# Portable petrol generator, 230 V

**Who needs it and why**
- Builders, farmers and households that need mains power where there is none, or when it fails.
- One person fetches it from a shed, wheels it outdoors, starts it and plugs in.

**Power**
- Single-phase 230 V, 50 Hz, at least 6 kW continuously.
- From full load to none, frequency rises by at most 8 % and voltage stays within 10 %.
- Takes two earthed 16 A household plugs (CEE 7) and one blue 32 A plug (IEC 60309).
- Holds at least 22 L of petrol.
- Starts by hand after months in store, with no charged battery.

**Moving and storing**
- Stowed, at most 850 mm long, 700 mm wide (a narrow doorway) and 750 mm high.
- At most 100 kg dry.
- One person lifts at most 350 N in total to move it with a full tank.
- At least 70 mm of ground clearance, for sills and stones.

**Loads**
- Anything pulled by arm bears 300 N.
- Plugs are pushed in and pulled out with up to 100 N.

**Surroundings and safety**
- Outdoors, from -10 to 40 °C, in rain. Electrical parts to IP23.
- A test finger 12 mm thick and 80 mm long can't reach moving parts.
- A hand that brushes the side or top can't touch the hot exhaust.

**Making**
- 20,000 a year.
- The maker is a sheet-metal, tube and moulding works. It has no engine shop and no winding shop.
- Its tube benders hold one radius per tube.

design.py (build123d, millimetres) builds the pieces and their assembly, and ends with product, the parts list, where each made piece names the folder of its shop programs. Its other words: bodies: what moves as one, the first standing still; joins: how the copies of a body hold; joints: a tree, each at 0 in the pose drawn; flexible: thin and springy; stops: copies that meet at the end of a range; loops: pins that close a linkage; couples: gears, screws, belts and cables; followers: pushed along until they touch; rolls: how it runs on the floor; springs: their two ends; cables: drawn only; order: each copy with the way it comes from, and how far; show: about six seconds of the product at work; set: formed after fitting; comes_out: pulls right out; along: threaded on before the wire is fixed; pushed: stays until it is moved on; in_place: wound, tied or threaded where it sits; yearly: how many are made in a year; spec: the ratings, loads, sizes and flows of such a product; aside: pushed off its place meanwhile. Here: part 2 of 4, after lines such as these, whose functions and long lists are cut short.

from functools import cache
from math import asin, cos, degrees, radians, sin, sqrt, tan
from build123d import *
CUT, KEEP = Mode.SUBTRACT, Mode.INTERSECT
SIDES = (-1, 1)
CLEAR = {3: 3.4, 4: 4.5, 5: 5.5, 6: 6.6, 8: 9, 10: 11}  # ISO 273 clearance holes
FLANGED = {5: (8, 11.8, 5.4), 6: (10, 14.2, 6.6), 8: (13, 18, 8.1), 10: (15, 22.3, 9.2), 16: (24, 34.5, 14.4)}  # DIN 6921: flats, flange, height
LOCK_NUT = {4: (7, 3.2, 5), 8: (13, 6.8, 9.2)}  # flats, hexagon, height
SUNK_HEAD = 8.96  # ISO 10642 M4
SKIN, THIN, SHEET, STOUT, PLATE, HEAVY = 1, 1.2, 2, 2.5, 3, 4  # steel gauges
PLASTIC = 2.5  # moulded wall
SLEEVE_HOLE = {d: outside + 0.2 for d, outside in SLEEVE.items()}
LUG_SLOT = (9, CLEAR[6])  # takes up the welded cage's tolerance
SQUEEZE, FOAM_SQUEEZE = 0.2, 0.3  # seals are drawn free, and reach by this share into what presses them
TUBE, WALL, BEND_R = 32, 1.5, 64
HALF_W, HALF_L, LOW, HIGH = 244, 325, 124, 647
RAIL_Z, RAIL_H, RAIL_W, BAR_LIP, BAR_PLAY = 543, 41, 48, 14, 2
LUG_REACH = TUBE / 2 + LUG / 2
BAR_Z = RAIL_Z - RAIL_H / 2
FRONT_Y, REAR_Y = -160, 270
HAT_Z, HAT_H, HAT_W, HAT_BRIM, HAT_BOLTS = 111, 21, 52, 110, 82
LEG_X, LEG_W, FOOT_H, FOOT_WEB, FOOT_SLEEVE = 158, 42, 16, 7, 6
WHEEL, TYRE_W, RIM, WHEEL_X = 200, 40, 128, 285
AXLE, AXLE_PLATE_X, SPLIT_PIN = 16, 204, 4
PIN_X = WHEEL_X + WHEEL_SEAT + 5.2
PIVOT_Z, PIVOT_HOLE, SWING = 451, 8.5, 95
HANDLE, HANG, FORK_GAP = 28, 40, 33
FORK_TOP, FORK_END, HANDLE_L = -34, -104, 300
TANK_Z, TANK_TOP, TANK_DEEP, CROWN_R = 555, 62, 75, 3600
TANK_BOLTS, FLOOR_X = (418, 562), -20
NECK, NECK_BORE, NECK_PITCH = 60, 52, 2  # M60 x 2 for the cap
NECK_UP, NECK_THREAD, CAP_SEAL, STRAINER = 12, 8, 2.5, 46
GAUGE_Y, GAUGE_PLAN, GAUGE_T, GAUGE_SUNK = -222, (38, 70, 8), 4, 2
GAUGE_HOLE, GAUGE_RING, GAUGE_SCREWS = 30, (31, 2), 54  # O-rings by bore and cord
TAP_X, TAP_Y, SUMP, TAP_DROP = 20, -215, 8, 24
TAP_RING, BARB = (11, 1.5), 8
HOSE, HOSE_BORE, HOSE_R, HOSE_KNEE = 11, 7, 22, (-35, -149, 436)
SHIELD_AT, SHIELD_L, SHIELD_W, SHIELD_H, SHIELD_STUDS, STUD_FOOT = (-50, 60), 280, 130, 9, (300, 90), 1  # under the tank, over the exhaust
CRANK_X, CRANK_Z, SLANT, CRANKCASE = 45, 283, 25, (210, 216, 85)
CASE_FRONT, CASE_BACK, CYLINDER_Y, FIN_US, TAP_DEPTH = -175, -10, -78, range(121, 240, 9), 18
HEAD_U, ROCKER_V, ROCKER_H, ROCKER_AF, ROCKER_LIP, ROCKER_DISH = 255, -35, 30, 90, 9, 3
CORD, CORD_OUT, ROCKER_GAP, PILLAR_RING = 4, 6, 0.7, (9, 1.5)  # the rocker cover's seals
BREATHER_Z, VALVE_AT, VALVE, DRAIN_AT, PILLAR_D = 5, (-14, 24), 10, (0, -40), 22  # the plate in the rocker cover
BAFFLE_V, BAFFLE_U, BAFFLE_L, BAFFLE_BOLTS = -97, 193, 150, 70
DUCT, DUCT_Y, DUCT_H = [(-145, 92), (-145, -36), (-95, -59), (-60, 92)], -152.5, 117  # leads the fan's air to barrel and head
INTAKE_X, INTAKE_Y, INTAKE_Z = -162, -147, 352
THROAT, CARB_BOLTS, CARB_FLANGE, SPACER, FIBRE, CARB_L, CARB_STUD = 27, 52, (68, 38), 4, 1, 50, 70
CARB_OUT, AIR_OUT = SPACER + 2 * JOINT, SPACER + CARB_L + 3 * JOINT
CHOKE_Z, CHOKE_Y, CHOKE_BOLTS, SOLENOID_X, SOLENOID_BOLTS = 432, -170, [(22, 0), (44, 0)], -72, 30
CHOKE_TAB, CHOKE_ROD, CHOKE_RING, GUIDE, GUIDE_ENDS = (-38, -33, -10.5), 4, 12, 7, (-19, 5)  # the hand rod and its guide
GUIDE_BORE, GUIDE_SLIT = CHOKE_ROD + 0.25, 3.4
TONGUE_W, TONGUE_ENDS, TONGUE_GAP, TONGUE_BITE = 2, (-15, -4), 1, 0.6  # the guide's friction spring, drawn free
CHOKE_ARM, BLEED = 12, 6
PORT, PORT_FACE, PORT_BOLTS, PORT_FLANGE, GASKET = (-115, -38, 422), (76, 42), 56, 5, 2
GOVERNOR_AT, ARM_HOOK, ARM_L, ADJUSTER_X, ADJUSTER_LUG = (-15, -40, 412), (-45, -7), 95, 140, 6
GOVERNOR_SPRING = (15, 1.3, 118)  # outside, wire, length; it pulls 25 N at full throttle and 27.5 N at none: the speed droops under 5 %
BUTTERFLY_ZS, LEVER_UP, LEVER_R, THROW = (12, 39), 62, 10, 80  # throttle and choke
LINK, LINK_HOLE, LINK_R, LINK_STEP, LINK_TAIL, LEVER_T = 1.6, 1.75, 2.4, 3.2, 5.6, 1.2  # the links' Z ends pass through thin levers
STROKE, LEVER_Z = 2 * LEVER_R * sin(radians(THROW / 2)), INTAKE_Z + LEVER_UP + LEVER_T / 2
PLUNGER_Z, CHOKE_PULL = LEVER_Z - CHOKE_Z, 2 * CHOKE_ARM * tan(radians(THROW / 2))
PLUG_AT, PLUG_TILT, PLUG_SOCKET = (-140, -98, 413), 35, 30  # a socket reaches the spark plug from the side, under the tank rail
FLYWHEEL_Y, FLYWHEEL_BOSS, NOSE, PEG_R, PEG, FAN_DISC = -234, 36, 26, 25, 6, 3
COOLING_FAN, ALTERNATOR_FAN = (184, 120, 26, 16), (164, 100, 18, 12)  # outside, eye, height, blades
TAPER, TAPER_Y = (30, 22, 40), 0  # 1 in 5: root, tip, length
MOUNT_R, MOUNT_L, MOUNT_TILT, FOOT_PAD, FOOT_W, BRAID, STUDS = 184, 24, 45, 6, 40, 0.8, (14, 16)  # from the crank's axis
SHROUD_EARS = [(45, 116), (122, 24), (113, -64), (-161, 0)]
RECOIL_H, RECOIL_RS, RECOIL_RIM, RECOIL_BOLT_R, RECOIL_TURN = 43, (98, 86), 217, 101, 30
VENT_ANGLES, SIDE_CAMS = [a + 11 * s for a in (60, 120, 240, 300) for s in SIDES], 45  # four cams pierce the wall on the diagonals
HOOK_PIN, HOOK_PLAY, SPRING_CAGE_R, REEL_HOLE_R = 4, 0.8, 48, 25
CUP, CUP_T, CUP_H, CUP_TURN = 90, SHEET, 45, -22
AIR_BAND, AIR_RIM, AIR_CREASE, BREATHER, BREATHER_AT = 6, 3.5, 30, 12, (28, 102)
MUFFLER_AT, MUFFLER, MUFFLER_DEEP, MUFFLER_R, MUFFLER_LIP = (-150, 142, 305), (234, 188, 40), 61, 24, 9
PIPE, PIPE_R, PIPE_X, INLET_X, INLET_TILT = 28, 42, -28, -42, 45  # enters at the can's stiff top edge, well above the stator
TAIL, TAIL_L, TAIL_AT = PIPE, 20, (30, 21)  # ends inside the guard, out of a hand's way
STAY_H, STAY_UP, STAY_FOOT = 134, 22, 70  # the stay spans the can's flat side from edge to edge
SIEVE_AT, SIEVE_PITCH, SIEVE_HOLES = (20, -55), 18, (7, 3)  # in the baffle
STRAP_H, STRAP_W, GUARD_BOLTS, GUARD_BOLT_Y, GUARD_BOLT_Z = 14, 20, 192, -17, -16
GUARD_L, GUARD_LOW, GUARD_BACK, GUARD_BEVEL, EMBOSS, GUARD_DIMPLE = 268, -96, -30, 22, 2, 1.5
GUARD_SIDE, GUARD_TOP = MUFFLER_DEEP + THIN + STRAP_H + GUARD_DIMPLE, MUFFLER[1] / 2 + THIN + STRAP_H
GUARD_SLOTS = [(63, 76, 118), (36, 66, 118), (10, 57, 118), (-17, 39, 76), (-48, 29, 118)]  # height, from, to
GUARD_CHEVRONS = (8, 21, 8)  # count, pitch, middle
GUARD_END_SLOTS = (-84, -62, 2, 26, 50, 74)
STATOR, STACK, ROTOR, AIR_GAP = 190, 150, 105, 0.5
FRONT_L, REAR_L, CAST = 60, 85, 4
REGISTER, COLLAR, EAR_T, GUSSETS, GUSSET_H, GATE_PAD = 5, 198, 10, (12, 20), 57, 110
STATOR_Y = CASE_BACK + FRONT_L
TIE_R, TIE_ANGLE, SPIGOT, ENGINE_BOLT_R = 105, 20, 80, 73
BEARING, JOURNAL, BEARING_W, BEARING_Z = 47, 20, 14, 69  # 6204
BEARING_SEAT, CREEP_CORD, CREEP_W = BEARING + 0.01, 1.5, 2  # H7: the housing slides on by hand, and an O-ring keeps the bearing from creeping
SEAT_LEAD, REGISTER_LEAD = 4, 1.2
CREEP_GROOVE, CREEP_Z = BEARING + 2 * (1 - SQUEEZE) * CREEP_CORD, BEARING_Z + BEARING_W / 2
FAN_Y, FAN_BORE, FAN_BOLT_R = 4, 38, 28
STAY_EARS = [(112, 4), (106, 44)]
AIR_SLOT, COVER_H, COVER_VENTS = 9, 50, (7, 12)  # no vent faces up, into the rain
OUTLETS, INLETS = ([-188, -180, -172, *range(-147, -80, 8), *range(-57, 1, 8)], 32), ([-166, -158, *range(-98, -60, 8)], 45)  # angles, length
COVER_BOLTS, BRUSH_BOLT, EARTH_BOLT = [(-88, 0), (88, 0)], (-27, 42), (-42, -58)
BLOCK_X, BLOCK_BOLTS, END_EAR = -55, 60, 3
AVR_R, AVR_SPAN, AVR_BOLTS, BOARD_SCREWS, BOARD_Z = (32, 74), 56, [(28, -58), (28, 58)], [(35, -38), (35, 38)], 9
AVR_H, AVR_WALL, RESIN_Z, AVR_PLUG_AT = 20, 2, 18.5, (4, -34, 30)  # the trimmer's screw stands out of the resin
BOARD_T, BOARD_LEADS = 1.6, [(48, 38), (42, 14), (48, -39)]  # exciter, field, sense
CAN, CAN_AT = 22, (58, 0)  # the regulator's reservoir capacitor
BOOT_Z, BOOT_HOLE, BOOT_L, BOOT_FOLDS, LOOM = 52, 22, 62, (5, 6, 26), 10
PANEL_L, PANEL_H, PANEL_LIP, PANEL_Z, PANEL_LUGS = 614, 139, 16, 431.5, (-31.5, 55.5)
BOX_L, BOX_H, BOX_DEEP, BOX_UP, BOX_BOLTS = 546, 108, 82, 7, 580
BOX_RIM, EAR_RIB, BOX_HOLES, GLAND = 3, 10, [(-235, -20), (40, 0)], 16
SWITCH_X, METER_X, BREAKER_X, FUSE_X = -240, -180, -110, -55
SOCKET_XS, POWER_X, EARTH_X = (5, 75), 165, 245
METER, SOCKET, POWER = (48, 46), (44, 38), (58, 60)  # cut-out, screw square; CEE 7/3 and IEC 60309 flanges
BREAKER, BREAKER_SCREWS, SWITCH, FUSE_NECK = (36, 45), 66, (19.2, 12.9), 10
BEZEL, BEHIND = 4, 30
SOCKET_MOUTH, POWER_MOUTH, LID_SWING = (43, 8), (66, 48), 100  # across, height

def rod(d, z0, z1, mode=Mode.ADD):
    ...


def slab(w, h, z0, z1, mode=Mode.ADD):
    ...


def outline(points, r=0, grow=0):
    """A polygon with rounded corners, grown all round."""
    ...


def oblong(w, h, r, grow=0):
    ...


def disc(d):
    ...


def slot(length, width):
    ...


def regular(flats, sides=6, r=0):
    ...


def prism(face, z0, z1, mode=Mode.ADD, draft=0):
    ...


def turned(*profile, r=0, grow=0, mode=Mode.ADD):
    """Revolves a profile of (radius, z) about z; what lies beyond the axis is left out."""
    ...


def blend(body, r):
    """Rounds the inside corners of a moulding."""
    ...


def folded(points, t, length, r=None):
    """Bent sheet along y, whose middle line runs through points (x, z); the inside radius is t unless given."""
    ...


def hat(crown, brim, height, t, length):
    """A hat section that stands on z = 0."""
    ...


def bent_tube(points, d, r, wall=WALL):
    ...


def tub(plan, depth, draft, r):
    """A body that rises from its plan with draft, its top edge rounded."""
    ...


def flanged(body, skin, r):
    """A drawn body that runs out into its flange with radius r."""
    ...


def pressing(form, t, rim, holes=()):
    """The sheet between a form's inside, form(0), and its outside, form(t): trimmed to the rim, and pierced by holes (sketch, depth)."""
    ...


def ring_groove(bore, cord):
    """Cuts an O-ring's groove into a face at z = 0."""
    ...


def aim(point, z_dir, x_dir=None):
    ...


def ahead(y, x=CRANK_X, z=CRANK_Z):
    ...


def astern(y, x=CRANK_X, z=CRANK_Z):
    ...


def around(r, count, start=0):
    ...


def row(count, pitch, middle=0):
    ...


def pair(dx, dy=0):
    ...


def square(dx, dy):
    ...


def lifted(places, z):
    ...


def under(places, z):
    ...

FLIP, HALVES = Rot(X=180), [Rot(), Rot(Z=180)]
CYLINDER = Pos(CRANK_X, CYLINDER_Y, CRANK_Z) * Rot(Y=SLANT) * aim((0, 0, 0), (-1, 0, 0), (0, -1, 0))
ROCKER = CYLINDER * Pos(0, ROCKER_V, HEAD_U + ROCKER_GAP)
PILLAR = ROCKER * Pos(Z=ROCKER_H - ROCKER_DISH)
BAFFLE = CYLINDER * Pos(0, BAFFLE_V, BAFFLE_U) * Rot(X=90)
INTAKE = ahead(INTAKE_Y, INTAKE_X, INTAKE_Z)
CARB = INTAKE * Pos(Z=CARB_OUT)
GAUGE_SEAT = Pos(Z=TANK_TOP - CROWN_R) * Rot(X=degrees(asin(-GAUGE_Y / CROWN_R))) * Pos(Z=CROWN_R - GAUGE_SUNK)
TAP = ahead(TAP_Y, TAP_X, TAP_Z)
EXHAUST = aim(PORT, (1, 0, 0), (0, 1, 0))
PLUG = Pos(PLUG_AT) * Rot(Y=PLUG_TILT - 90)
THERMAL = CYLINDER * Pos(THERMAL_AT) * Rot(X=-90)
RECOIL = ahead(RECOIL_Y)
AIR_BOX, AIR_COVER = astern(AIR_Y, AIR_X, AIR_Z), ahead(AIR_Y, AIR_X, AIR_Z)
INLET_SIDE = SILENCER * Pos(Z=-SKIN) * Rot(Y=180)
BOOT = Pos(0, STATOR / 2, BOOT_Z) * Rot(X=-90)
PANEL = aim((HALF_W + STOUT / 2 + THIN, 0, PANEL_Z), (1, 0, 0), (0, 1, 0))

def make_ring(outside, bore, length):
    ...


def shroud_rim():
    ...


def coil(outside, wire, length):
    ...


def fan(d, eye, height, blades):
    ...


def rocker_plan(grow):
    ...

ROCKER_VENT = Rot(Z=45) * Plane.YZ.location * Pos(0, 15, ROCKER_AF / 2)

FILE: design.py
def make_choke_guide():
    """Slit, it clips over the rod, which runs free in its bore; a sprung tongue holds the rod where it is left, and lets the solenoid move it."""
    (tip, root), pad, wall = TONGUE_ENDS, CHOKE_ROD / 2 - TONGUE_BITE, (GUIDE + GUIDE_BORE) / 4
    with BuildPart() as guide:
        rod(GUIDE, *GUIDE_ENDS)
        for s in SIDES:
            rod(GUIDE + 4, s * SHEET / 2, s * (SHEET / 2 + 2))
        Hole(GUIDE_BORE / 2)
        with Locations((0, -GUIDE / 2)):
            slab(GUIDE_SLIT, GUIDE, *GUIDE_ENDS, CUT)
        with Locations((0, GUIDE / 2)):
            slab(TONGUE_W + 2 * TONGUE_GAP, GUIDE, tip - TONGUE_GAP, tip, CUT)
            with Locations(pair(TONGUE_W + TONGUE_GAP)):
                slab(TONGUE_GAP, GUIDE, tip, root, CUT)
        with BuildSketch(Plane.YZ):
            Polygon((pad, tip), (wall, tip), (wall, tip + 5), (pad, tip + 1), align=None)
        extrude(amount=TONGUE_W / 2, both=True)
    return guide.part


CHOKE_PIN = (-CHOKE_ARM, INTAKE_Y - CARB_OUT - BUTTERFLY_ZS[1] - CHOKE_Y + CHOKE_PULL / 2, PLUNGER_Z)
ROD_BENDS = [CHOKE_RING, CHOKE_RING, 1.5 * CHOKE_ROD, 1.5 * CHOKE_ROD]


def choke_rod_path():
    """A finger hook, the straight that slides in the guide, and a crank whose pin runs in the slot of the choke's lever."""
    x, y, z = CHOKE_TAB
    front, top = y - GUIDE_ENDS[1] - CHOKE_RING, z + 2 * CHOKE_RING + CHOKE_ROD
    return [(x, front + 20, top), (x, front, top), (x, front, z), (x, 26, z), (*CHOKE_PIN[:2], z), (*CHOKE_PIN[:2], PLUNGER_Z - 11)]


def make_choke_rod():  # pulled, it shuts the choke; it stays where it is left
    return bent_tube(choke_rod_path(), CHOKE_ROD, ROD_BENDS, wall=0)


def make_governor_spring():  # pulls the throttle open against the engine's flyweights
    return coil(*GOVERNOR_SPRING)


def link_path(start, end):
    half = [(-LINK_TAIL, -LINK_STEP), (0, -LINK_STEP), (0, LINK_STEP)]
    return [(x, 0, z) for x, z in half] + [((end.position - start.position).length - x, 0, z) for x, z in half[::-1]]


def make_throttle_link():
    return bent_tube(link_path(*LINK_EYES["throttle"]), LINK, LINK_R, wall=0)


def make_choke_link():
    return bent_tube(link_path(*LINK_EYES["choke"]), LINK, LINK_R, wall=0)


# Muffler

@cache
def muffler_form(skin):
    return flanged(tub(oblong(*MUFFLER, skin), MUFFLER_DEEP + skin, 0, MUFFLER_R + skin), skin, 4)


TAIL_PLACE = Pos(-MUFFLER[0] / 2 + 6, *TAIL_AT) * Rot(Y=-90)
INLET_PLACE = Pos(INLET_X, MUFFLER[1] / 2 - MUFFLER_R, MUFFLER_DEEP - MUFFLER_R) * Rot(X=-INLET_TILT) * Pos(Z=MUFFLER_R - 8)


@cache
def inlet_form(skin):  # with a flat seat for the pipe
    with BuildPart() as form:
        add(muffler_form(skin))
        with Locations(INLET_PLACE):
            prism(disc(PIPE + 10 - skin / 2), 2 + skin, 12 + skin, CUT, draft=-60)
    return form.part


def inlet_holes():
    return [(INLET_PLACE * disc(PIPE + 0.2), 12)]


def outlet_holes():
    return [(TAIL_PLACE * disc(TAIL + 0.2), 12)]


def make_inlet_shell():
    return pressing(inlet_form, THIN, oblong(*MUFFLER, MUFFLER_LIP), inlet_holes())


def make_outlet_shell():
    return pressing(muffler_form, THIN, oblong(*MUFFLER, MUFFLER_LIP), outlet_holes())


def make_muffler_baffle():  # the gas crosses it at the corner away from both pipes
    with BuildPart() as baffle:
        prism(oblong(*MUFFLER, MUFFLER_LIP), -SKIN, 0)
        with Locations(SIEVE_AT), GridLocations(SIEVE_PITCH, SIEVE_PITCH, *SIEVE_HOLES):
            Hole(4)
    return baffle.part


def pipe_path():
    end = Pos(PORT).inverse() * INLET_SIDE * INLET_PLACE
    return [(1, 0, 0), (PIPE_X - PORT[0], 0, 0), tuple((end * Pos(Z=60)).position), tuple(end.position)]


def make_exhaust_pipe():
    return bent_tube(pipe_path(), PIPE, PIPE_R)


def oval_flange(bore, t):
    with BuildPart() as flange:
        prism(slot(*PORT_FACE), 0, t)
        Hole(bore / 2)
        with Locations(pair(PORT_BOLTS)):
            Hole(CLEAR[8] / 2)
    return flange.part


def make_exhaust_flange():
    return oval_flange(PIPE + 0.2, PORT_FLANGE)


def make_tailpipe():
    return make_ring(TAIL, TAIL - 2 * THIN, TAIL_L)


def make_muffler_stay():
    wall = CRANK_X - MUFFLER_AT[0] - SKIN - MUFFLER_DEEP - THIN - STOUT / 2
    with BuildPart() as stay:
        add(Pos(0, STAY_UP) * folded([(100, STOUT / 2), (wall, STOUT / 2), (wall, -STAY_FOOT)], STOUT, STAY_H))
        with Locations((0, STAY_UP), Pos(0, STAY_UP, STOUT) * FLIP):
            prism(outline([(100, 32), (124, STAY_H / 2), (100, STAY_H / 2)]), 0, STOUT, CUT)
        with Locations(STAY_EARS):
            Hole(4)  # M6, with room for the welded muffler's tolerance
    return stay.part


def make_guard_strap():
    with BuildPart() as strap:
        add(hat(140, GUARD_BOLTS + 20, STRAP_H, SHEET, STRAP_W))
        with Locations(pair(GUARD_BOLTS)):
            Hole(CLEAR[6] / 2)
    return strap.part


def guard_section(grow):
    """Seen from the guard's end, as (height, distance from the seam)."""
    return outline([(GUARD_TOP, -60), (GUARD_TOP, GUARD_SIDE - GUARD_BEVEL), (GUARD_TOP - GUARD_BEVEL, GUARD_SIDE), (GUARD_LOW + 10, GUARD_SIDE),
                    (GUARD_LOW - 10, GUARD_SIDE - 14), (GUARD_LOW - 10, -60)], 10, grow)


@cache
def guard_form(skin):
    """Side, bevel and top, with a V, a border and a dimple for each bolt sunk into the side."""
    vee = [(-82, 104), (-13, -47), (13, -47), (82, 104)]
    border = [(-160, -73), (-160, -130), (170, -130), (170, 74), (124, 74), (124, -73)]
    with BuildPart() as form:
        with Locations(Plane.YZ):
            prism(guard_section(skin), -GUARD_L / 2 - 15, GUARD_L / 2 + 15)
        for field in (vee, border):
            prism(outline(field, 12, -skin / 4), GUARD_SIDE - EMBOSS + skin, GUARD_SIDE + 1 + skin, CUT, draft=-60)
        with Locations((0, GUARD_BOLT_Y)), Locations(pair(GUARD_BOLTS)):
            prism(disc(18 - skin / 4), GUARD_SIDE - GUARD_DIMPLE + skin, GUARD_SIDE + 1 + skin, CUT, draft=-70)
        split(bisect_by=Plane.XY.offset(GUARD_BACK))
    return form.part

def guard_holes():
    top = Plane.ZX.offset(GUARD_TOP - 2).location
    holes = [(Pos(s * (a + b) / 2, y, GUARD_SIDE - 5) * oblong(b - a, 11, 4), 10) for y, a, b in GUARD_SLOTS for s in SIDES]
    chevron = outline([(52, -4), (52, 4), (18, 4), (-8, -15), (-3, -21), (21, -4)], 3)
    holes += [(top * Pos(0, x) * chevron, 5) for x in row(*GUARD_CHEVRONS)]
    for s in SIDES:
        holes.append((Pos(s * GUARD_BOLTS / 2, GUARD_BOLT_Y, GUARD_SIDE - 3) * disc(CLEAR[6]), 5))
        holes.append((top * Pos(GUARD_BOLT_Z, s * GUARD_BOLTS / 2) * disc(CLEAR[6]), 5))
    return holes


def make_muffler_guard():
    end = GUARD_L / 2
    rim = outline([(-end, GUARD_LOW), (end, GUARD_LOW), (end, 80), (end - 20, 90), (end - 20, 130), (-end, 130)], 6)
    return pressing(guard_form, SKIN, rim, guard_holes())


GUARD_END = Pos(7 - GUARD_L / 2, 0) * aim((0, 0, 0), (-1, 0, 0), (0, -1, 0))


@cache
def guard_end_form(skin):
    with BuildSketch() as plan:
        add(guard_section(SKIN + skin).mirror(Plane.YZ))
        split(bisect_by=Plane.ZX.offset(GUARD_BACK - 8 - skin))
        fillet(plan.vertices().group_by(Axis.Y)[0], 7 + skin)
    return tub(plan.sketch, 11 + skin, 0, 3 + skin)


def guard_end_holes():
    slots = [Pos(x, 22) * oblong(11, 76, 4) for x in GUARD_END_SLOTS]
    return [(Pos(Z=9) * face, 5) for face in slots + [Pos(-TAIL_AT[0], TAIL_AT[1]) * disc(TAIL + 12)]]


def make_guard_end():
    return pressing(guard_end_form, SKIN, disc(400), guard_end_holes())


# Alternator

def bell_form(length, skin):
    return tub(disc(STATOR - 5 + 2 * skin), length - CAST + skin, 1.2, 2 + skin / 4)

def bell(length, ties, gussets, ears=()):
    """A die-cast cup with a collar for the stator, a gusseted pad for each long bolt, and plain ears."""
    with BuildPart() as cup:
        with Locations(ties), Locations(pair(0, gussets)):
            prism(Pos(-6, 0) * oblong(22, 5, 1.5), 0, GUSSET_H, draft=1)
        turned((0, 0), (TIE_R + 9, 0), (STATOR / 2 - 1, GUSSET_H), (0, GUSSET_H), mode=KEEP)
        add(bell_form(length, CAST))
        turned((0, -REGISTER), (COLLAR / 2, -REGISTER), (COLLAR / 2 - 0.3, 1), (STATOR / 2, 6), (0, 6))
        prism(Pos(0, GATE_PAD - 10) * oblong(56, 20, 3), -REGISTER, 2.5 - REGISTER)
        pads = [tie * Pos(-8, 0) * oblong(32, gussets + 6, 3) for tie in ties]
        for pad in pads + [aim(ear, (0, 0, 1), ear) * Pos(-10, 0) * slot(35, 15) for ear in ears]:
            prism(pad, -REGISTER, EAR_T - REGISTER, draft=2)
        add(bell_form(length, 0), mode=CUT)
        prism(disc(STATOR - 1), -REGISTER, -0.5, CUT, draft=3)
        prism(disc(STATOR + 2 * REGISTER_LEAD), -REGISTER, 2 - REGISTER, CUT, draft=45)
        rod(STATOR - 5, -1, 0, CUT)
    return cup.part


def bell_room(length):
    """The inside of a housing, to the middle of its wall."""
    with BuildPart() as room:
        add(bell_form(length, CAST / 2))
        rod(STATOR + 4, -REGISTER, 1)
    return room.part


FRONT_TIES, REAR_TIES = around(TIE_R, 4, TIE_ANGLE), around(TIE_R, 4, -TIE_ANGLE)
ENGINE_BOLTS = around(ENGINE_BOLT_R, 4, 45)
END_TAPS = [*COVER_BOLTS, *AVR_BOLTS, BRUSH_BOLT, *[(BLOCK_X, s * BLOCK_BOLTS / 2) for s in SIDES], EARTH_BOLT]


def air_slots(end, angles, length):
    with BuildPart() as slots:
        with Locations([Rot(Z=angle) * Pos(STATOR / 2 + 2, 0) for angle in angles]):
            prism(oblong(26, AIR_SLOT, 2), end + 1, end - length, draft=1.5)
    return slots.part


def front_casting():
    with BuildPart() as casting:
        add(bell(FRONT_L, FRONT_TIES, GUSSETS[0]))
        add(air_slots(FRONT_L, *OUTLETS), mode=CUT)
        prism(disc(SPIGOT - 0.6), FRONT_L - CAST, FRONT_L, CUT, draft=3)
    return casting.part


def make_front_housing():
    with BuildPart() as housing:
        add(front_casting())
        rod(STATOR, -REGISTER, 0, CUT)
        Hole(SPIGOT / 2)
        with Locations(FRONT_TIES):
            Hole(3)
        with Locations(ENGINE_BOLTS):
            Hole(CLEAR[8] / 2)
    return housing.part


def mount_feet(z0, z1, stud, draft=0):
    """Two hollow legs that reach from the axis to the isolators, whose studs lie at z = stud."""
    reach, lean = MOUNT_R - MOUNT_L, tan(radians(draft))
    with BuildPart() as feet:
        with Locations([Rot(Z=s * MOUNT_TILT - 90) for s in SIDES]):
            prism(Pos(reach - 45, 0) * oblong(90, FOOT_W, 6, lean * (stud - z0)), z0, z1, draft=draft)
            prism(Pos(reach - FOOT_PAD - 50, 0) * oblong(100, FOOT_W - 9, 3, lean * (z1 - stud + 9)), z1, z0, CUT, draft=draft)
    return feet.part


def under_legs():
    """All that lies under the rear housing's stepped parting."""
    with BuildPart() as room:
        turned((0, -60), (300, -60), (300, REAR_L - 30), (146, REAR_L - 30), (124, -REGISTER), (0, -REGISTER))
        prism(Pos(0, 200) * oblong(120, 200, 10), -REGISTER, REAR_L, CUT, draft=-10)
    return room.part


def rear_casting():
    with BuildPart() as casting:
        add(mount_feet(-REGISTER, REAR_L, REAR_Y - STATOR_Y - STACK, 1))
        add([under_legs(), bell_room(REAR_L)], mode=CUT)
        add(bell(REAR_L, REAR_TIES, GUSSETS[1], STAY_EARS))
        prism(disc(BEARING + 10), REAR_L - 1, BEARING_Z - SEAT_LEAD, draft=2)
        with Locations(END_TAPS):
            prism(disc(11), REAR_L - 1, REAR_L - 9, draft=3)
        prism(disc(BEARING - 0.6), BEARING_Z - 1, REAR_L, CUT, draft=1.5)
        prism(disc(BEARING + 2), BEARING_Z - SEAT_LEAD, BEARING_Z, CUT, draft=20)
        add(air_slots(REAR_L, *INLETS), mode=CUT)
        for window in (Pos(0, 54) * oblong(34, 46, 5), Pos(-7, -54) * oblong(50, 44, 5), Pos(-52, 54) * disc(20)):
            prism(window, REAR_L - CAST, REAR_L, CUT, draft=4)
    return casting.part


FOOT_HOLES = [Rot(Z=s * MOUNT_TILT) * aim((0, MOUNT_L - MOUNT_R, REAR_Y - STATOR_Y - STACK), (0, 1, 0)) for s in SIDES]


def make_rear_housing():
    with BuildPart() as housing:
        add(rear_casting())
        rod(STATOR, -REGISTER, 0, CUT)
        Hole(BEARING_SEAT / 2)
        rod(CREEP_GROOVE, CREEP_Z - CREEP_W / 2, CREEP_Z + CREEP_W / 2, CUT)
        with Locations(REAR_TIES):
            Hole(CLEAR[6] / 2)
        with Locations(STAY_EARS):
            Hole(3)
        with Locations(END_TAPS):
            rod(5, REAR_L - 12, REAR_L, CUT)
        with Locations(FOOT_HOLES):
            rod(CLEAR[8], -1, 10, CUT)
        with Locations(BOOT):
            rod(BOOT_HOLE, -10, 5, CUT)
    return housing.part


def make_alternator_fan():
    with BuildPart() as wheel:
        add(fan(*ALTERNATOR_FAN))
        Hole(FAN_BORE / 2 + 0.15)
        with Locations(around(FAN_BOLT_R, 3)):
            Hole(SLEEVE_HOLE[5] / 2)
    return wheel.part


@cache
def cover_form(skin):
    return flanged(tub(disc(157 + 2 * skin), COVER_H + skin, 1, 5 + skin), skin, 3)


def cover_holes():
    cams = [Rot(Z=s * SIDE_CAMS) * Plane.XZ.location for s in SIDES]
    vents = [(cam * Pos(x, COVER_H / 2 - 1, 55) * Rot(Z=90) * slot(COVER_H - 14, 9), 30) for cam in cams for x in row(*COVER_VENTS)]
    return vents + [(Pos(p) * disc(CLEAR[5]), 5) for p in COVER_BOLTS]


def make_end_cover():
    """It guards the live terminals, and is unbolted to change the brushes or trim the voltage."""
    return pressing(cover_form, SKIN, disc(STATOR), cover_holes())


def regulator_plan(grow):
    with BuildSketch() as plan:
        Circle(AVR_R[1])
        Circle(AVR_R[0], mode=CUT)
        add(outline([(0, 0), *[(80, s * 80 * tan(radians(AVR_SPAN))) for s in SIDES]]), mode=KEEP)
        fillet(plan.vertices(), 5)
        if grow:
            offset(amount=grow)
    return plan.sketch


def make_regulator_case():
    with BuildPart() as case:
        prism(regulator_plan(0), 0, AVR_H, draft=0.7)
        with Locations(AVR_BOLTS):
            rod(22, 0, END_EAR)
            Hole(SLEEVE_HOLE[5] / 2)
        prism(regulator_plan(-AVR_WALL), AVR_H, AVR_WALL, CUT, draft=0.7)
        with Locations(BOARD_SCREWS):
            prism(disc(6), AVR_WALL, BOARD_Z, draft=1)
            rod(2.3, 0, BOARD_Z, CUT)
        blend(case, 0.6)
    return case.part


def make_regulator_board():
    with BuildPart() as board:
        prism(regulator_plan(-2.7), 0, BOARD_T)
        with Locations(BOARD_SCREWS):
            Hole(1.6)
    return board.part


def make_potting():
    """Poured under and over the board, it holds every part, seals them and leads their heat away."""
    with BuildPart() as resin:
        prism(regulator_plan(-AVR_WALL / 2), AVR_WALL, RESIN_Z)
        add([make_regulator_case(), Pos(Z=BOARD_Z) * make_regulator_board()], mode=CUT)
        with Locations(BOARD_SCREWS):
            rod(5.6, 0, BOARD_Z + BOARD_T + 2.4, CUT)
        with Locations(CAN_AT):
            rod(CAN, BOARD_Z + BOARD_T, RESIN_Z, CUT)
    return resin.part


def make_harness_boot():
    """Its neck grips the harness."""
    neck = LOOM / 2 - 0.6
    folds = [(r, z + dz) for z in row(*BOOT_FOLDS) for r, dz in ((11, 0), (14, 3))]
    with BuildPart() as boot:
        turned((9, -7), (12.5, -7), (12.5, -4.5), (BOOT_HOLE / 2, -4.5), (BOOT_HOLE / 2, 0.8), (16, 0.8), (16, 3), (11, 6),
               *folds, (11, 44), (11, BOOT_L), (neck, BOOT_L), (neck, BOOT_L - 4), (9, BOOT_L - 4))
    return boot.part


# Control panel

FITTINGS = [(METER_X, METER), *[(x, SOCKET) for x in SOCKET_XS], (POWER_X, POWER)]
FITTING_SCREWS = [Pos(x, 0) * p for x, (_, screws) in FITTINGS for p in square(screws, screws)] + [Pos(BREAKER_X, 0) * p for p in pair(0, BREAKER_SCREWS)]
PANEL_BOLTS = [Pos(s * (HALF_L - LUG_REACH), z) for s in SIDES for z in PANEL_LUGS]


def make_panel():
    side = (PANEL_H - THIN) / 2
    with BuildPart() as panel:
        add(Rot(Z=90) * folded([(-side, -PANEL_LIP), (-side, -THIN / 2), (side, -THIN / 2), (side, -PANEL_LIP)], THIN, PANEL_L))
        with BuildSketch():
            with Locations(PANEL_BOLTS):
                SlotOverall(*LUG_SLOT)
            with Locations((0, BOX_UP)):
                add([p * disc(CLEAR[6]) for p in pair(BOX_BOLTS) + [Pos(EARTH_X, 0)]])
                add([p * disc(CLEAR[4]) for p in FITTING_SCREWS])
                add([Pos(x, 0) * disc(hole) for x, (hole, _) in FITTINGS] + [Pos(FUSE_X, 0) * disc(FUSE_NECK + 0.3)])
                with Locations((BREAKER_X, 0)):
                    Rectangle(BREAKER[0] + 0.5, BREAKER[1] + 0.5)
                with Locations((SWITCH_X, 0)):
                    Rectangle(*SWITCH)
        extrude(amount=-THIN, mode=CUT)
    return panel.part


def box_form(skin):
    return tub(oblong(BOX_L, BOX_H, 8, skin), BOX_DEEP + skin, 2, 3 + skin)


def make_panel_box():
    slope = [(BOX_L / 2, 18), (BOX_BOLTS / 2 + 6, 1)]
    with BuildPart() as box:
        with Locations(pair(0, 2 * EAR_RIB)):
            prism(slot(BOX_BOLTS + 14, 1.9), 0, 18, draft=1)  # a rib on each side of both ears
        with Locations(Plane.XZ):
            prism(outline([(-x, z) for x, z in slope] + slope[::-1]), -BOX_H, BOX_H, KEEP)
        add(box_form(PLASTIC))
        prism(oblong(BOX_L, BOX_H, 8, PLASTIC + BOX_RIM), 0, PLASTIC)
        prism(oblong(BOX_BOLTS + 16, 2 * EAR_RIB + 3, 3), 0, PLASTIC)
        add(box_form(0), mode=CUT)
        with Locations(pair(BOX_BOLTS)):
            Hole(SLEEVE_HOLE[6] / 2)
        with Locations([(-x, y) for x, y in BOX_HOLES]):
            Hole(GLAND / 2 + 0.2)
    return box.part


# Bought units

GOVERNOR = Pos(GOVERNOR_AT)
SPRING_EYE = GOVERNOR * Pos(PLATE / 2, *ARM_HOOK) * Rot(Y=90)
ARM_EYE = Pos(0, -ARM_L, LEVER_Z - GOVERNOR_AT[2]) * Rot(Z=90)
LEVER_EYE, PLUNGER_EYE = Pos(0, LEVER_R, LEVER_UP + LEVER_T / 2) * Rot(Z=-90), Pos(-33, 0, PLUNGER_Z)
BAFFLE_SCREWS = [BAFFLE * p for p in pair(0, BAFFLE_BOLTS)]
CARB_SCREWS = [INTAKE * p for p in pair(CARB_BOLTS)]
PORT_SCREWS = [EXHAUST * p for p in pair(PORT_BOLTS)]
SHROUD_SCREWS = [ahead(CASE_FRONT) * Pos(p) for p in SHROUD_EARS]
CASE_SCREWS = [astern(CASE_BACK) * p for p in ENGINE_BOLTS]
ENGINE_TAPS = [(6, BAFFLE_SCREWS + CARB_SCREWS + SHROUD_SCREWS + [PILLAR, THERMAL]), (8, lifted(PORT_SCREWS, -GASKET) + CASE_SCREWS)]


def make_engine():
    with BuildPart() as engine:
        with Locations(astern(0)):
            prism(oblong(*CRANKCASE), CASE_FRONT, CASE_BACK - 12)
            rod(180, CASE_BACK - 12, CASE_BACK)
            rod(SPIGOT - 0.05, CASE_BACK, CASE_BACK + 3.5)
            add(mount_feet(CASE_FRONT, 2 * FRONT_Y - CASE_FRONT, FRONT_Y))
        with Locations(ahead(CASE_FRONT)):
            prism(shroud_rim(), -5, 0)
            prism(outline(DUCT, 4, 3), CASE_FRONT - DUCT_Y, 0)
            prism(outline(DUCT, 4) - oblong(*CRANKCASE, 1), CASE_FRONT - DUCT_Y, 0, CUT)
        with Locations(SHROUD_SCREWS):
            rod(14, -12, 0)
        with Locations(CYLINDER):
            rod(104, 80, 180)
            prism(Pos(0, -22) * oblong(92, 118, 20), 180, 238)
            prism(Pos(0, BAFFLE_V + 30) * oblong(50, 60, 5), 60, 236)
            for u in FIN_US:
                prism(oblong(112, 124, 25) if u < 180 else Pos(0, -22) * oblong(112, 140, 24), u, u + 2.5)
            prism(Pos(34, -37) * oblong(68, 110, 12), FIN_US[-1], FIN_US[-1] + 2.5)  # ends the duct
        with Locations(ROCKER):
            prism(rocker_plan(ROCKER_LIP + 1), -17, -ROCKER_GAP)
            prism(rocker_plan(CORD_OUT + 2.5) - rocker_plan(CORD_OUT - 2.5), (SQUEEZE - 1) * CORD, 0, CUT)
            rod(PILLAR_D, -ROCKER_GAP, ROCKER_H - ROCKER_DISH)
        with Locations(PILLAR):
            ring_groove(*PILLAR_RING)
        with Locations(INTAKE):
            prism(slot(*CARB_FLANGE), -34, 0)
            rod(THROAT, -20, 0, CUT)
        with Locations(EXHAUST):
            prism(slot(*PORT_FACE), -30, 0)
            prism(slot(PORT_FACE[0] + 4, PORT_FACE[1] + 4), -GASKET, 40, CUT)
            rod(PIPE - 2 * WALL, -20, 0, CUT)
        with Locations(PLUG):
            rod(PLUG_SOCKET, 0, 60, CUT)
            turned((0, -24), (13, -24), (13, 0), (11, 0), (11, 30), (6, 38), (6, 60), (0, 60))
        with Locations(THERMAL):
            rod(18, -24, 0)
        with Locations(SPRING_EYE * Pos(Z=ADJUSTER_X)):
            prism(Pos(25, 0) * slot(68, 18) - disc(CLEAR[3]), 0, ADJUSTER_LUG)
        with Locations(GOVERNOR):
            rod(18, -40, 0)
            rod(8.1, -20, 0, CUT)
        with Locations(aim((CRANK_X + 90, -60, CRANK_Z - 50), (1, 0, 0.5))):
            rod(28, 0, 45)  # oil filler
        with Locations(MOUNTS[:2]):
            rod(CLEAR[8], MOUNT_L, MOUNT_L + FOOT_PAD, CUT)
        with Locations(astern(0)):
            rod(35.1, CASE_FRONT, 0, CUT)
        for d, places in ENGINE_TAPS:
            with Locations(places):
                rod(d, -TAP_DEPTH, 0, CUT)
    return engine.part


def taper(mode=Mode.ADD):
    turned((0, TAPER_Y), (TAPER[0] / 2, TAPER_Y), (TAPER[1] / 2, TAPER_Y + TAPER[2]), (0, TAPER_Y + TAPER[2]), mode=mode)


def make_crankshaft():
    with BuildPart() as crank:
        rod(35, FLYWHEEL_Y, TAPER_Y)
        rod(196, FLYWHEEL_Y, CASE_FRONT - 10)
        rod(FLYWHEEL_BOSS, FLYWHEEL_Y - FAN_DISC, FLYWHEEL_Y)
        rod(16, FLYWHEEL_Y - NOSE, FLYWHEEL_Y)
        with Locations(around(PEG_R, 2)):
            rod(PEG, FLYWHEEL_Y - 7, FLYWHEEL_Y)
        taper()
        rod(10, TAPER_Y + 10, TAPER_Y + TAPER[2], CUT)
    return crank.part


def spring_eye():
    with BuildPart() as eye:
        rod(GOVERNOR_SPRING[0], -2, 0)
        with Locations(Plane.ZX):
            prism(Pos(2, 0) * slot(8, 4.5) - Pos(3.5, 0) * disc(2), -0.75, 0.75)
    return eye.part


def link_tab(length):
    with BuildPart() as tab:
        prism(Pos(length / 2, 0) * slot(length + 6, 6), -LEVER_T / 2, LEVER_T / 2)
        Hole(LINK_HOLE / 2)
    return tab.part

def make_governor_arm():
    (y, z), tip = ARM_HOOK, 15 - ARM_L
    with BuildPart() as arm:
        rod(8, -20, 30)
        slab(13, 22, 14, 26)
        with Locations(Plane.YZ):
            prism(outline([(0, 26), (tip, 16), (tip, -2), (y, z - 8), (y + 24, 12), (0, 14)], 3), -PLATE / 2, PLATE / 2)
        add([GOVERNOR.inverse() * SPRING_EYE * spring_eye(), ARM_EYE * link_tab(20)])
    return arm.part


def make_speed_adjuster():
    """Two nuts set it 8 either way in the engine's lug, which is 6 % of the speed, and lock it."""
    with BuildPart() as adjuster:
        rod(3, GOVERNOR_SPRING[2], ADJUSTER_X + 18)
        add(Pos(Z=GOVERNOR_SPRING[2]) * FLIP * spring_eye())
    return adjuster.part


DECK = Pos(0, CHOKE_Z - INTAKE_Z, INTAKE_Y - CARB_OUT - CHOKE_Y) * Rot(X=-90)
NIPPLE = aim((4, 36, 9), (1, 0, 0)) * Pos(Z=28)
BUTTERFLIES = [Pos(Z=z) * Rot(X=-90) * Rot(Z=-THROW / 2) for z in BUTTERFLY_ZS]  # both stand open


def nipple(length):
    """A barbed hose stem that ends at z = 0."""
    r = HOSE_BORE / 2
    turned((0, -length), (r + 0.1, -length), (r + 0.1, -3.5), (BARB / 2, -3), (r, 0), (0, 0))


def make_carburettor():
    with BuildPart() as carb:
        rod(THROAT + 9, 0, CARB_L)
        for z in (0, CARB_L - 6):
            prism(slot(*CARB_FLANGE), z, z + 6)
        with Locations(DECK):
            prism(Pos(29, 0) * slot(44, 16), -8, 0)
            prism(Pos(14, 0) * oblong(10, 8, 3), INTAKE_Z - CHOKE_Z, 0)
        with Locations(aim((0, 0, CARB_L / 2), (0, -1, 0))):
            turned((0, 0), (16, 0), (16, 19), (23, 21), (23, 48), (17, 56), (0, 56))
        with Locations(NIPPLE):
            nipple(28)
            rod(5, -20, 0, CUT)
        with Locations(BUTTERFLIES):
            rod(11, 0, LEVER_UP)
            rod(5.1, 0, LEVER_UP, CUT)
        rod(THROAT, 0, CARB_L, CUT)
        with Locations(pair(CARB_BOLTS)):
            rod(CLEAR[6], 0, CARB_L, CUT)
        with Locations(DECK), Locations(CHOKE_BOLTS):
            rod(5, -8, 0, CUT)
    return carb.part


FLAP = Rot(Z=-THROW / 2) * Rot(X=90)

def make_butterfly():
    """Plate, spindle and lever of the throttle."""
    with BuildPart() as butterfly:
        with Locations(FLAP):
            rod(THROAT - 0.4, -0.5, 0.5)
        rod(5, 0, LEVER_UP)
        add(LEVER_EYE * link_tab(LEVER_R))
    return butterfly.part


def make_choke_flap():
    """Its bleed hole lets a cold engine breathe; the solenoid's link hooks into one arm, and the hand rod runs in the other."""
    inner, outer = CHOKE_ARM, CHOKE_ARM / cos(radians(THROW / 2))
    with BuildPart() as flap:
        add(make_butterfly())
        with Locations(FLAP * Pos(8, 0)):
            rod(BLEED, -1, 1, CUT)
        prism(Pos(-outer / 2, 0) * slot(outer + 8, 8), LEVER_UP, LEVER_UP + LEVER_T)
        prism(Pos(-(inner + outer) / 2, 0) * slot(outer - inner + CHOKE_ROD + 0.3, CHOKE_ROD + 0.3), LEVER_UP, LEVER_UP + LEVER_T, CUT)
    return flap.part


def make_thermal_switch():  # feeds the solenoid once the cylinder is warm
    with BuildPart() as switch:
        prism(regular(17), 0, 4)
        rod(16, 4, 14)
        rod(6, -9, 0)
    return switch.part


def make_breather_valve():  # its bill opens outward only
    r = VALVE / 2
    with BuildPart() as valve:
        turned((3.5, -1.5), (r + 2, -1.5), (r + 2, 0), (r, 0), (r, SKIN), (r + 0.6, SKIN), (r - 0.5, 4), (1, 14), (0, 14), (0, 12), (3.5, 3))
    return valve.part


PLUNGER = aim((0, 0, PLUNGER_Z), (1, 0, 0))


def make_choke_solenoid():
    with BuildPart() as yoke:
        slab(46, 26, -28, 0)
        slab(41, 26, -26, -6.5, CUT)
        with Locations(PLUNGER):
            rod(9.2, -23, 23, CUT)
        with Locations(pair(SOLENOID_BOLTS)):
            rod(5, -6.5, 0, CUT)
    return yoke.part


def make_plunger():
    with BuildPart() as plunger:
        with Locations(PLUNGER):
            rod(9, -25, 58)
            rod(13, -25, -23)
            rod(13, 23 + STROKE, 25 + STROKE)
        add(PLUNGER_EYE * link_tab(10))
    return plunger.part


def make_air_clip():
    """It snaps over the beads of both ledges, and slides off sideways."""
    half = [(1, PLASTIC + 1), (-3, PLASTIC + 1), (-5.2, PLASTIC - 0.2), (-7.5, PLASTIC + 0.9)]
    return folded([(x, -z) for x, z in half[::-1]] + half, 0.3, 24, r=1.2)


HOSE_ENDS = [TAP * Rot(Y=-90) * Pos(Z=18), CARB * NIPPLE * Pos(Z=-8)]


def points_on(place, *zs):
    return [(place * Pos(Z=z)).position for z in zs]


def make_fuel_hose():
    tap, carb = HOSE_ENDS
    return bent_tube([*points_on(tap, -4, 28), HOSE_KNEE, *points_on(carb, 101, -4)], HOSE, HOSE_R, (HOSE - HOSE_BORE) / 2)


def make_breather_hose():  # its ends are squeezed into their holes, and a bead behind each wall keeps them there
    ends = [ROCKER * ROCKER_VENT * Pos(Z=-8), AIR_BOX * Pos(*BREATHER_AT, 16)]
    with BuildPart() as hose:
        add(bent_tube(points_on(ends[0], 0, 28) + points_on(ends[1], 26, 0), BREATHER + 1, HOSE_R, 2.5))
        add([end * make_ring(BREATHER + 3, BREATHER, 2) for end in ends])
    return hose.part


def make_hose_clip():
    bore = HOSE - 0.6
    with BuildPart() as clip:
        add(make_ring(bore + 1.6, bore, 4))
        with Locations([Rot(Z=angle) * Pos(bore / 2 + 4.4, 0) for angle in (-115, -65)]):
            slab(8, 0.8, 0, 4)
    return clip.part


def make_fuel_tap():
    """Its plug turns about z; petrol comes in from +y and leaves toward -x."""
    with BuildPart() as tap:
        rod(19, -9, 12)
        prism(Rot(Z=45) * outline([(-22, 0), (0, -12), (22, 0), (0, 12)], 4), 12, 15)
        with Locations(around(12, 2, 45)):
            rod(5, 15, 16.5)
        with Locations(Rot(X=-90)):
            rod(10, 0, TAP_DROP + 10)
            prism(regular(17), TAP_DROP - 11, TAP_DROP)
            rod(5, 0, TAP_DROP + 10, CUT)
            with Locations((0, 0, TAP_DROP)):
                ring_groove(*TAP_RING)
        with Locations(Rot(Y=-90) * Pos(Z=26)):
            nipple(26)
            rod(5, -26, 0, CUT)
        rod(12.1, -6, 12, CUT)
        rod(8.1, 12, 15, CUT)
    return tap.part


def make_tap_lever():
    with BuildPart() as lever:
        rod(12, -5.95, 11.95)
        rod(8, 0, 24)
        prism(Pos(13, 0) * slot(32, 3), 18, 26)
        with Locations(Rot(Y=-90), Rot(X=90)):
            rod(5, -2, 7, CUT)
    return lever.part


CAP_ROOF = NECK_UP + (1 - SQUEEZE) * CAP_SEAL


def make_fuel_cap():
    with BuildPart() as cap:
        with Locations((0, 0, NECK_UP - NECK_THREAD + 1)):
            add(tub(disc(80), 11, 3, 3))
        with Locations(around(47, 10)):
            Hole(10)
        rod(NECK, 0, CAP_ROOF, CUT)
        Hole(0.75)
    return cap.part


def make_strainer():  # its rim lies on the tank, inside the neck
    r, rim = STRAINER / 2, NECK_BORE / 2 - 0.5
    with BuildPart() as strainer:
        turned((rim, 1), (rim, 0), (r, 0), (r - 3, -55), (0, -55), (0, -54), (r - 4, -54), (r - 1, 1))
        with Locations(around(12, 6)):
            Hole(4)
    return strainer.part


def make_fuel_gauge():
    r = GAUGE_HOLE / 2 - 0.3
    with BuildPart() as gauge:
        add(tub(oblong(*GAUGE_PLAN), GAUGE_T, 10, 1))
        prism(oblong(16, 40, 3), GAUGE_T - 1, GAUGE_T, CUT)
        turned((0, 0), (r, 0), (r, -10), (3, -12), (3, -80), (13, -80), (13, -105), (0, -105))
        with Locations(FLIP):
            ring_groove(*GAUGE_RING)
        with Locations(lifted(pair(0, GAUGE_SCREWS), GAUGE_T)):
            CounterSinkHole(CLEAR[4] / 2, SUNK_HEAD / 2, counter_sink_angle=90)
    return gauge.part


ROTOR_END = STATOR_Y + STACK + BEARING_Z + BEARING_W
RINGS = (-38, -26)  # slip rings, from the rear housing's end face


def make_rotor():
    with BuildPart() as rotor:
        prism(disc(ROTOR) & oblong(76, 120, 1), STATOR_Y, STATOR_Y + STACK)
        with Locations(pair(0, 44)):
            prism(oblong(84, 20, 8), STATOR_Y - 22, STATOR_Y + STACK + 22)
        rod(FAN_BORE, FAN_Y - 2, STATOR_Y)
        rod(70, FAN_Y + FAN_DISC, FAN_Y + FAN_DISC + 8)
        rod(26, STATOR_Y, ROTOR_END - BEARING_W)
        rod(JOURNAL + 0.01, STATOR_Y, ROTOR_END)  # k5
        with Locations([(0, 0, STATOR_Y + STACK + REAR_L + z) for z in RINGS]):
            rod(40, -4, 4)
        taper(CUT)
        rod(20, TAPER_Y, TAPER_Y + TAPER[2] + 4, CUT)
        Hole(CLEAR[10] / 2)
        with Locations(around(FAN_BOLT_R, 3)):
            rod(5, FAN_Y, FAN_Y + 12, CUT)
    return rotor.part


def make_stator():
    with BuildPart() as stator:
        turned((57, -24), (86, -24), (86, STACK + 24), (57, STACK + 24), r=10)
        rod(STATOR - 0.05, 0, STACK)
        Hole(ROTOR / 2 + AIR_GAP)
    return stator.part


def make_brush_holder():
    with BuildPart() as holder:
        with Locations((0, BRUSH_BOLT[1])):
            slab(16, 20, -44, 8)
            prism(Pos(-15, 0) * slot(40, 14), 0, END_EAR)
        with Locations([(0, 26, z) for z in RINGS]):
            slab(5, 12, -3, 3)
        with Locations(BRUSH_BOLT):
            Hole(CLEAR[5] / 2)
    return holder.part


def make_terminal_block():
    with BuildPart() as block:
        prism(Rot(Z=90) * slot(BLOCK_BOLTS + 16, 18), 0, END_EAR)
        slab(18, 42, 0, 10)
        with Locations(pair(0, 20)):
            prism(regular(8), 10, 14)
            rod(5, 10, 18)
        with Locations(pair(0, BLOCK_BOLTS)):
            Hole(CLEAR[5] / 2)
    return block.part


def make_isolator():
    with BuildPart() as isolator:
        prism(oblong(30, 38, 5), 0, MOUNT_L)
        rod(8, -STUDS[0], MOUNT_L + STUDS[1])
    return isolator.part


def make_earth_strap():  # bonds the alternator to the cage across an isolator
    low, high = -HEAVY - BRAID / 2, MOUNT_L + FOOT_PAD + BRAID / 2
    with BuildPart() as strap:
        add(folded([(-10, low), (30, low), (30, high), (-10, high)], BRAID, 18, r=8))
        Hole(CLEAR[8] / 2)
    return strap.part


def fitting(hole, screws, front):
    with BuildPart() as body:
        prism(oblong(screws + 13, screws + 13, 5), 0, BEZEL)
        rod(hole - 1, -BEHIND, front)
    return body.part


def make_voltmeter():
    with BuildPart() as meter:
        add(fitting(*METER, 10))
        rod(METER[0] - 6, 9, 10, CUT)
    return meter.part


def lid_hinge(d, front):
    return Pos(0, d / 2 + 4.5, front)


def lid_lugs(d, front):
    with Locations(lid_hinge(d, front)):
        with Locations((0, -2)):
            slab(24, 12, -front, -4)
        with Locations(pair(20)):
            slab(4, 7, -4, 3)
        with Locations(Plane.YZ):
            rod(2.7, -12, 12, CUT)


def make_socket_lid(d, front):
    """Its spring shuts it against rain; on the 32 A socket it also holds the plug."""
    with BuildPart() as lid:
        rod(d + 2, front, front + PLASTIC)
        with Locations(lid_hinge(d, front)):
            with Locations((0, -4)):
                slab(15.6, 8, 0, PLASTIC)
            with Locations(Plane.YZ):
                rod(6, -7.8, 7.8)
                rod(2.5, -12, 12)
    return lid.part


def make_socket():  # CEE 7/3
    with BuildPart() as socket:
        add(fitting(*SOCKET, SOCKET_MOUTH[1]))
        lid_lugs(*SOCKET_MOUTH)
        rod(39, -9.5, SOCKET_MOUTH[1], CUT)
        with Locations(pair(19)):
            rod(5.5, -28, 0, CUT)
    return socket.part


def make_power_socket():  # IEC 60309, 32 A
    d, front = POWER_MOUTH
    with BuildPart() as socket:
        add(fitting(*POWER, 8))
        rod(d, BEZEL, front)
        lid_lugs(d, front)
        add(Pos(Z=6) * make_ring(58.5, 47, front - 6), mode=CUT)
        with Locations(around(12.5, 3, 30)):
            rod(8, 6, front, CUT)
    return socket.part


def make_breaker():
    with BuildPart() as breaker:
        prism(oblong(BREAKER[0] + 10, BREAKER_SCREWS + 12, 4), 0, BEZEL)
        slab(*BREAKER, -BEHIND, 12)
        slab(28.4, 20, 1, 12, CUT)
    return breaker.part


def screwed(body, places):
    with BuildPart() as drilled:
        add(body)
        with Locations(places):
            Hole(CLEAR[4] / 2)
    return drilled.part


def make_toggle(width, r, reach):
    with BuildPart() as toggle:
        with Locations(Plane.YZ):
            rod(2 * r, -width / 2, width / 2)
        slab(width, r, 0, reach)
    return toggle.part


def make_engine_switch():
    with BuildPart() as switch:
        slab(21, 15, 0, 2)
        slab(SWITCH[0] - 0.2, SWITCH[1] - 0.2, -17, 0)
        slab(SWITCH[0] + 1, 4, -THIN - 1.5, -THIN - 0.05)
        slab(14.4, 10, -4, 2, CUT)
    return switch.part


def make_socket_fuse():
    with BuildPart() as fuse:
        slab(15, 28, -BEHIND, -THIN)
        rod(FUSE_NECK, -THIN, 9)
        rod(6, 9, 13)
    return fuse.part


def make_connector():
    with BuildPart() as connector:
        slab(46, 22, -9, 9)
        slab(22, 25, -11, 11)
        slab(16, 8, 11, 14)
    return connector.part


def make_cable_tie():
    with BuildPart() as tie:
        add(make_ring(18, 16, 2.5))
        with Locations((0, 10.5)):
            slab(5, 4.5, -1, 3.5)
            slab(12, 1, 0, 2.5)
    return tie.part


def make_regulator_plug():  # keyed, so that exciter and sense leads can't be mixed up
    with BuildPart() as plug:
        slab(16, 26, -6, 6)
        slab(6, 10, 6, 9)
    return plug.part


def make_cable_gland():
    with BuildPart() as gland:
        turned((0, -8), (GLAND / 2, -8), (GLAND / 2, 0), (7.6, 5.5), (10.6, 5.5), (10.6, 19), (7.6, 25), (0, 25))
        prism(regular(19), 0, 3.5)
        Hole(LOOM / 2)
    return gland.part


# Standard parts

@cache
def make_bolt(d, length):
    flats, flange, height = FLANGED[d]
    with BuildPart() as bolt:
        turned((0, -length), (d / 2, -length), (d / 2, 0), (flange / 2, 0), (flange / 2, d / 6), (flats / 2, d / 3), (0, d / 3))
        prism(regular(flats), d / 6, height)
    return bolt.part


@cache
def make_nut(d, flats, height, flange=0, sides=6):
    with BuildPart() as nut:
        prism(regular(flats, sides), 0, height)
        if flange:
            rod(flange, 0, d / 5)
        Hole(d / 2)
    return nut.part


def make_flange_nut(d):
    return make_nut(d, FLANGED[d][0], d, FLANGED[d][1])


@cache
def make_lock_nut(d):
    flats, hexagon, height = LOCK_NUT[d]
    with BuildPart() as nut:
        add(make_nut(d, flats, hexagon))
        turned((d / 2, hexagon), (0.47 * flats, hexagon), (0.4 * flats, height), (d / 2, height))
    return nut.part


def make_stud(d, foot, length, flange=0):
    with BuildPart() as stud:
        rod(d, -foot, length)
        if flange:
            rod(flange, -foot, 0)
    return stud.part


def make_blind_nut():
    with BuildPart() as nut:
        rod(9, 0, 10)
        rod(4, 0, 8, CUT)
    return nut.part


def make_pan_screw():
    with BuildPart() as screw:
        turned((0, -12), (2, -12), (2, 0), (4, 0), (4, 1.4), (2.5, 3.1), (0, 3.1))
    return screw.part


def make_sunk_screw():
    with BuildPart() as screw:
        turned((0, -10), (2, -10), (2, 2 - SUNK_HEAD / 2), (SUNK_HEAD / 2, 0), (0, 0))
        prism(regular(2.5), -1.5, 0, CUT)
    return screw.part


def make_o_ring(bore, cord):
    with BuildPart() as ring:
        Torus((bore + cord) / 2, cord / 2)
    return ring.part


def make_tapping_screw(d, length):
    with BuildPart() as screw:
        turned((0, -length), (d / 10, -length), (d / 2, 0.8 * d - length), (d / 2, 0), (0.95 * d, 0), (0.95 * d, d / 2), (0.6 * d, 0.8 * d), (0, 0.8 * d))
    return screw.part


def make_hook_pin():  # a slotted spring pin, as its hole closes it
    return make_ring(HOOK_PIN, HOOK_PIN - 1.6, 12)


def make_split_pin():
    with BuildPart() as pin:
        rod(SPLIT_PIN - 0.3, -10, 10)
        slab(3, 16, -10, -AXLE / 2 - 0.2)
        with Locations(Pos(Z=12) * Rot(Y=90)):
            Torus(2.8, 1.3)
    return pin.part


# Places of the copies; fasteners are fitted from their own +z
MEMBERS = [Pos(0, y, HAT_Z) * Rot(Z=90) for y in (FRONT_Y, REAR_Y)]
MOUNTS = [Pos(CRANK_X, y, CRANK_Z) * half * Rot(Y=-MOUNT_TILT) * Pos(Z=-MOUNT_R) for y in (FRONT_Y, REAR_Y) for half in HALVES]
MOUNT_NUTS = [p for seats in (lifted(MOUNTS, MOUNT_L + FOOT_PAD), under(MOUNTS, HEAVY)) for p in seats[:3] + lifted(seats[3:], BRAID)]
BARS = lifted([ahead(-HALF_L, 0, BAR_Z), astern(HALF_L, 0, BAR_Z)], STOUT / 2 + THIN)
LUG_BOLTS = [bar * p for bar in BARS for p in pair(2 * (HALF_W - LUG_REACH))] + [PANEL * p for p in PANEL_BOLTS]
LUGS = under(LUG_BOLTS, THIN + STOUT / 2)
LEGS = [MEMBERS[0] * p * FLIP for p in pair(0, 2 * LEG_X)]
FEET = lifted(LEGS, HAT_Z - FOOT_H)
KIT_HOLES = [member * p for member, x in zip(MEMBERS, (LEG_X, AXLE_PLATE_X)) for p in square(HAT_BOLTS, 2 * x)]
WHEELS = [aim((s * WHEEL_X, REAR_Y, WHEEL / 2), (s, 0, 0), (0, 0, 1)) for s in SIDES]
WHEEL_FACES = [wheel * side for wheel in WHEELS for side in (Rot(), FLIP)]
SPLIT_PINS = [Pos(s * PIN_X, REAR_Y, WHEEL / 2) for s in SIDES]
FORKS = [ahead(-HALF_L, s * HALF_W, PIVOT_Z) for s in SIDES]
HANDLES = [Pos(s * HALF_W, -HALF_L - HANG, PIVOT_Z + FORK_TOP) for s in SIDES]
PIVOTS = [aim(fork.position, (s, 0, 0)) for s, fork in zip(SIDES, FORKS)]
TANK_SEATS = lifted(square(*TANK_BOLTS), RAIL_Z)
FILLER = Pos(Z=TANK_Z + TANK_TOP + SKIN)
SHIELD = Pos(*SHIELD_AT, TANK_Z - TANK_DEEP - SKIN - STUD_FOOT) * Rot(Z=90) * FLIP
SHIELD_SEATS = [SHIELD * p for p in square(*SHIELD_STUDS)]
GAUGE = Pos(Z=TANK_Z) * GAUGE_SEAT * Pos(Z=SKIN)
GAUGE_HOLES = [GAUGE * p for p in pair(0, GAUGE_SCREWS)]
SPINDLES = [CARB * p for p in BUTTERFLIES]
KEYED = Rot(Z=-CUP_TURN)

RECOIL_BOLTS = [RECOIL * p for p in around(RECOIL_BOLT_R, 3, RECOIL_TURN)]
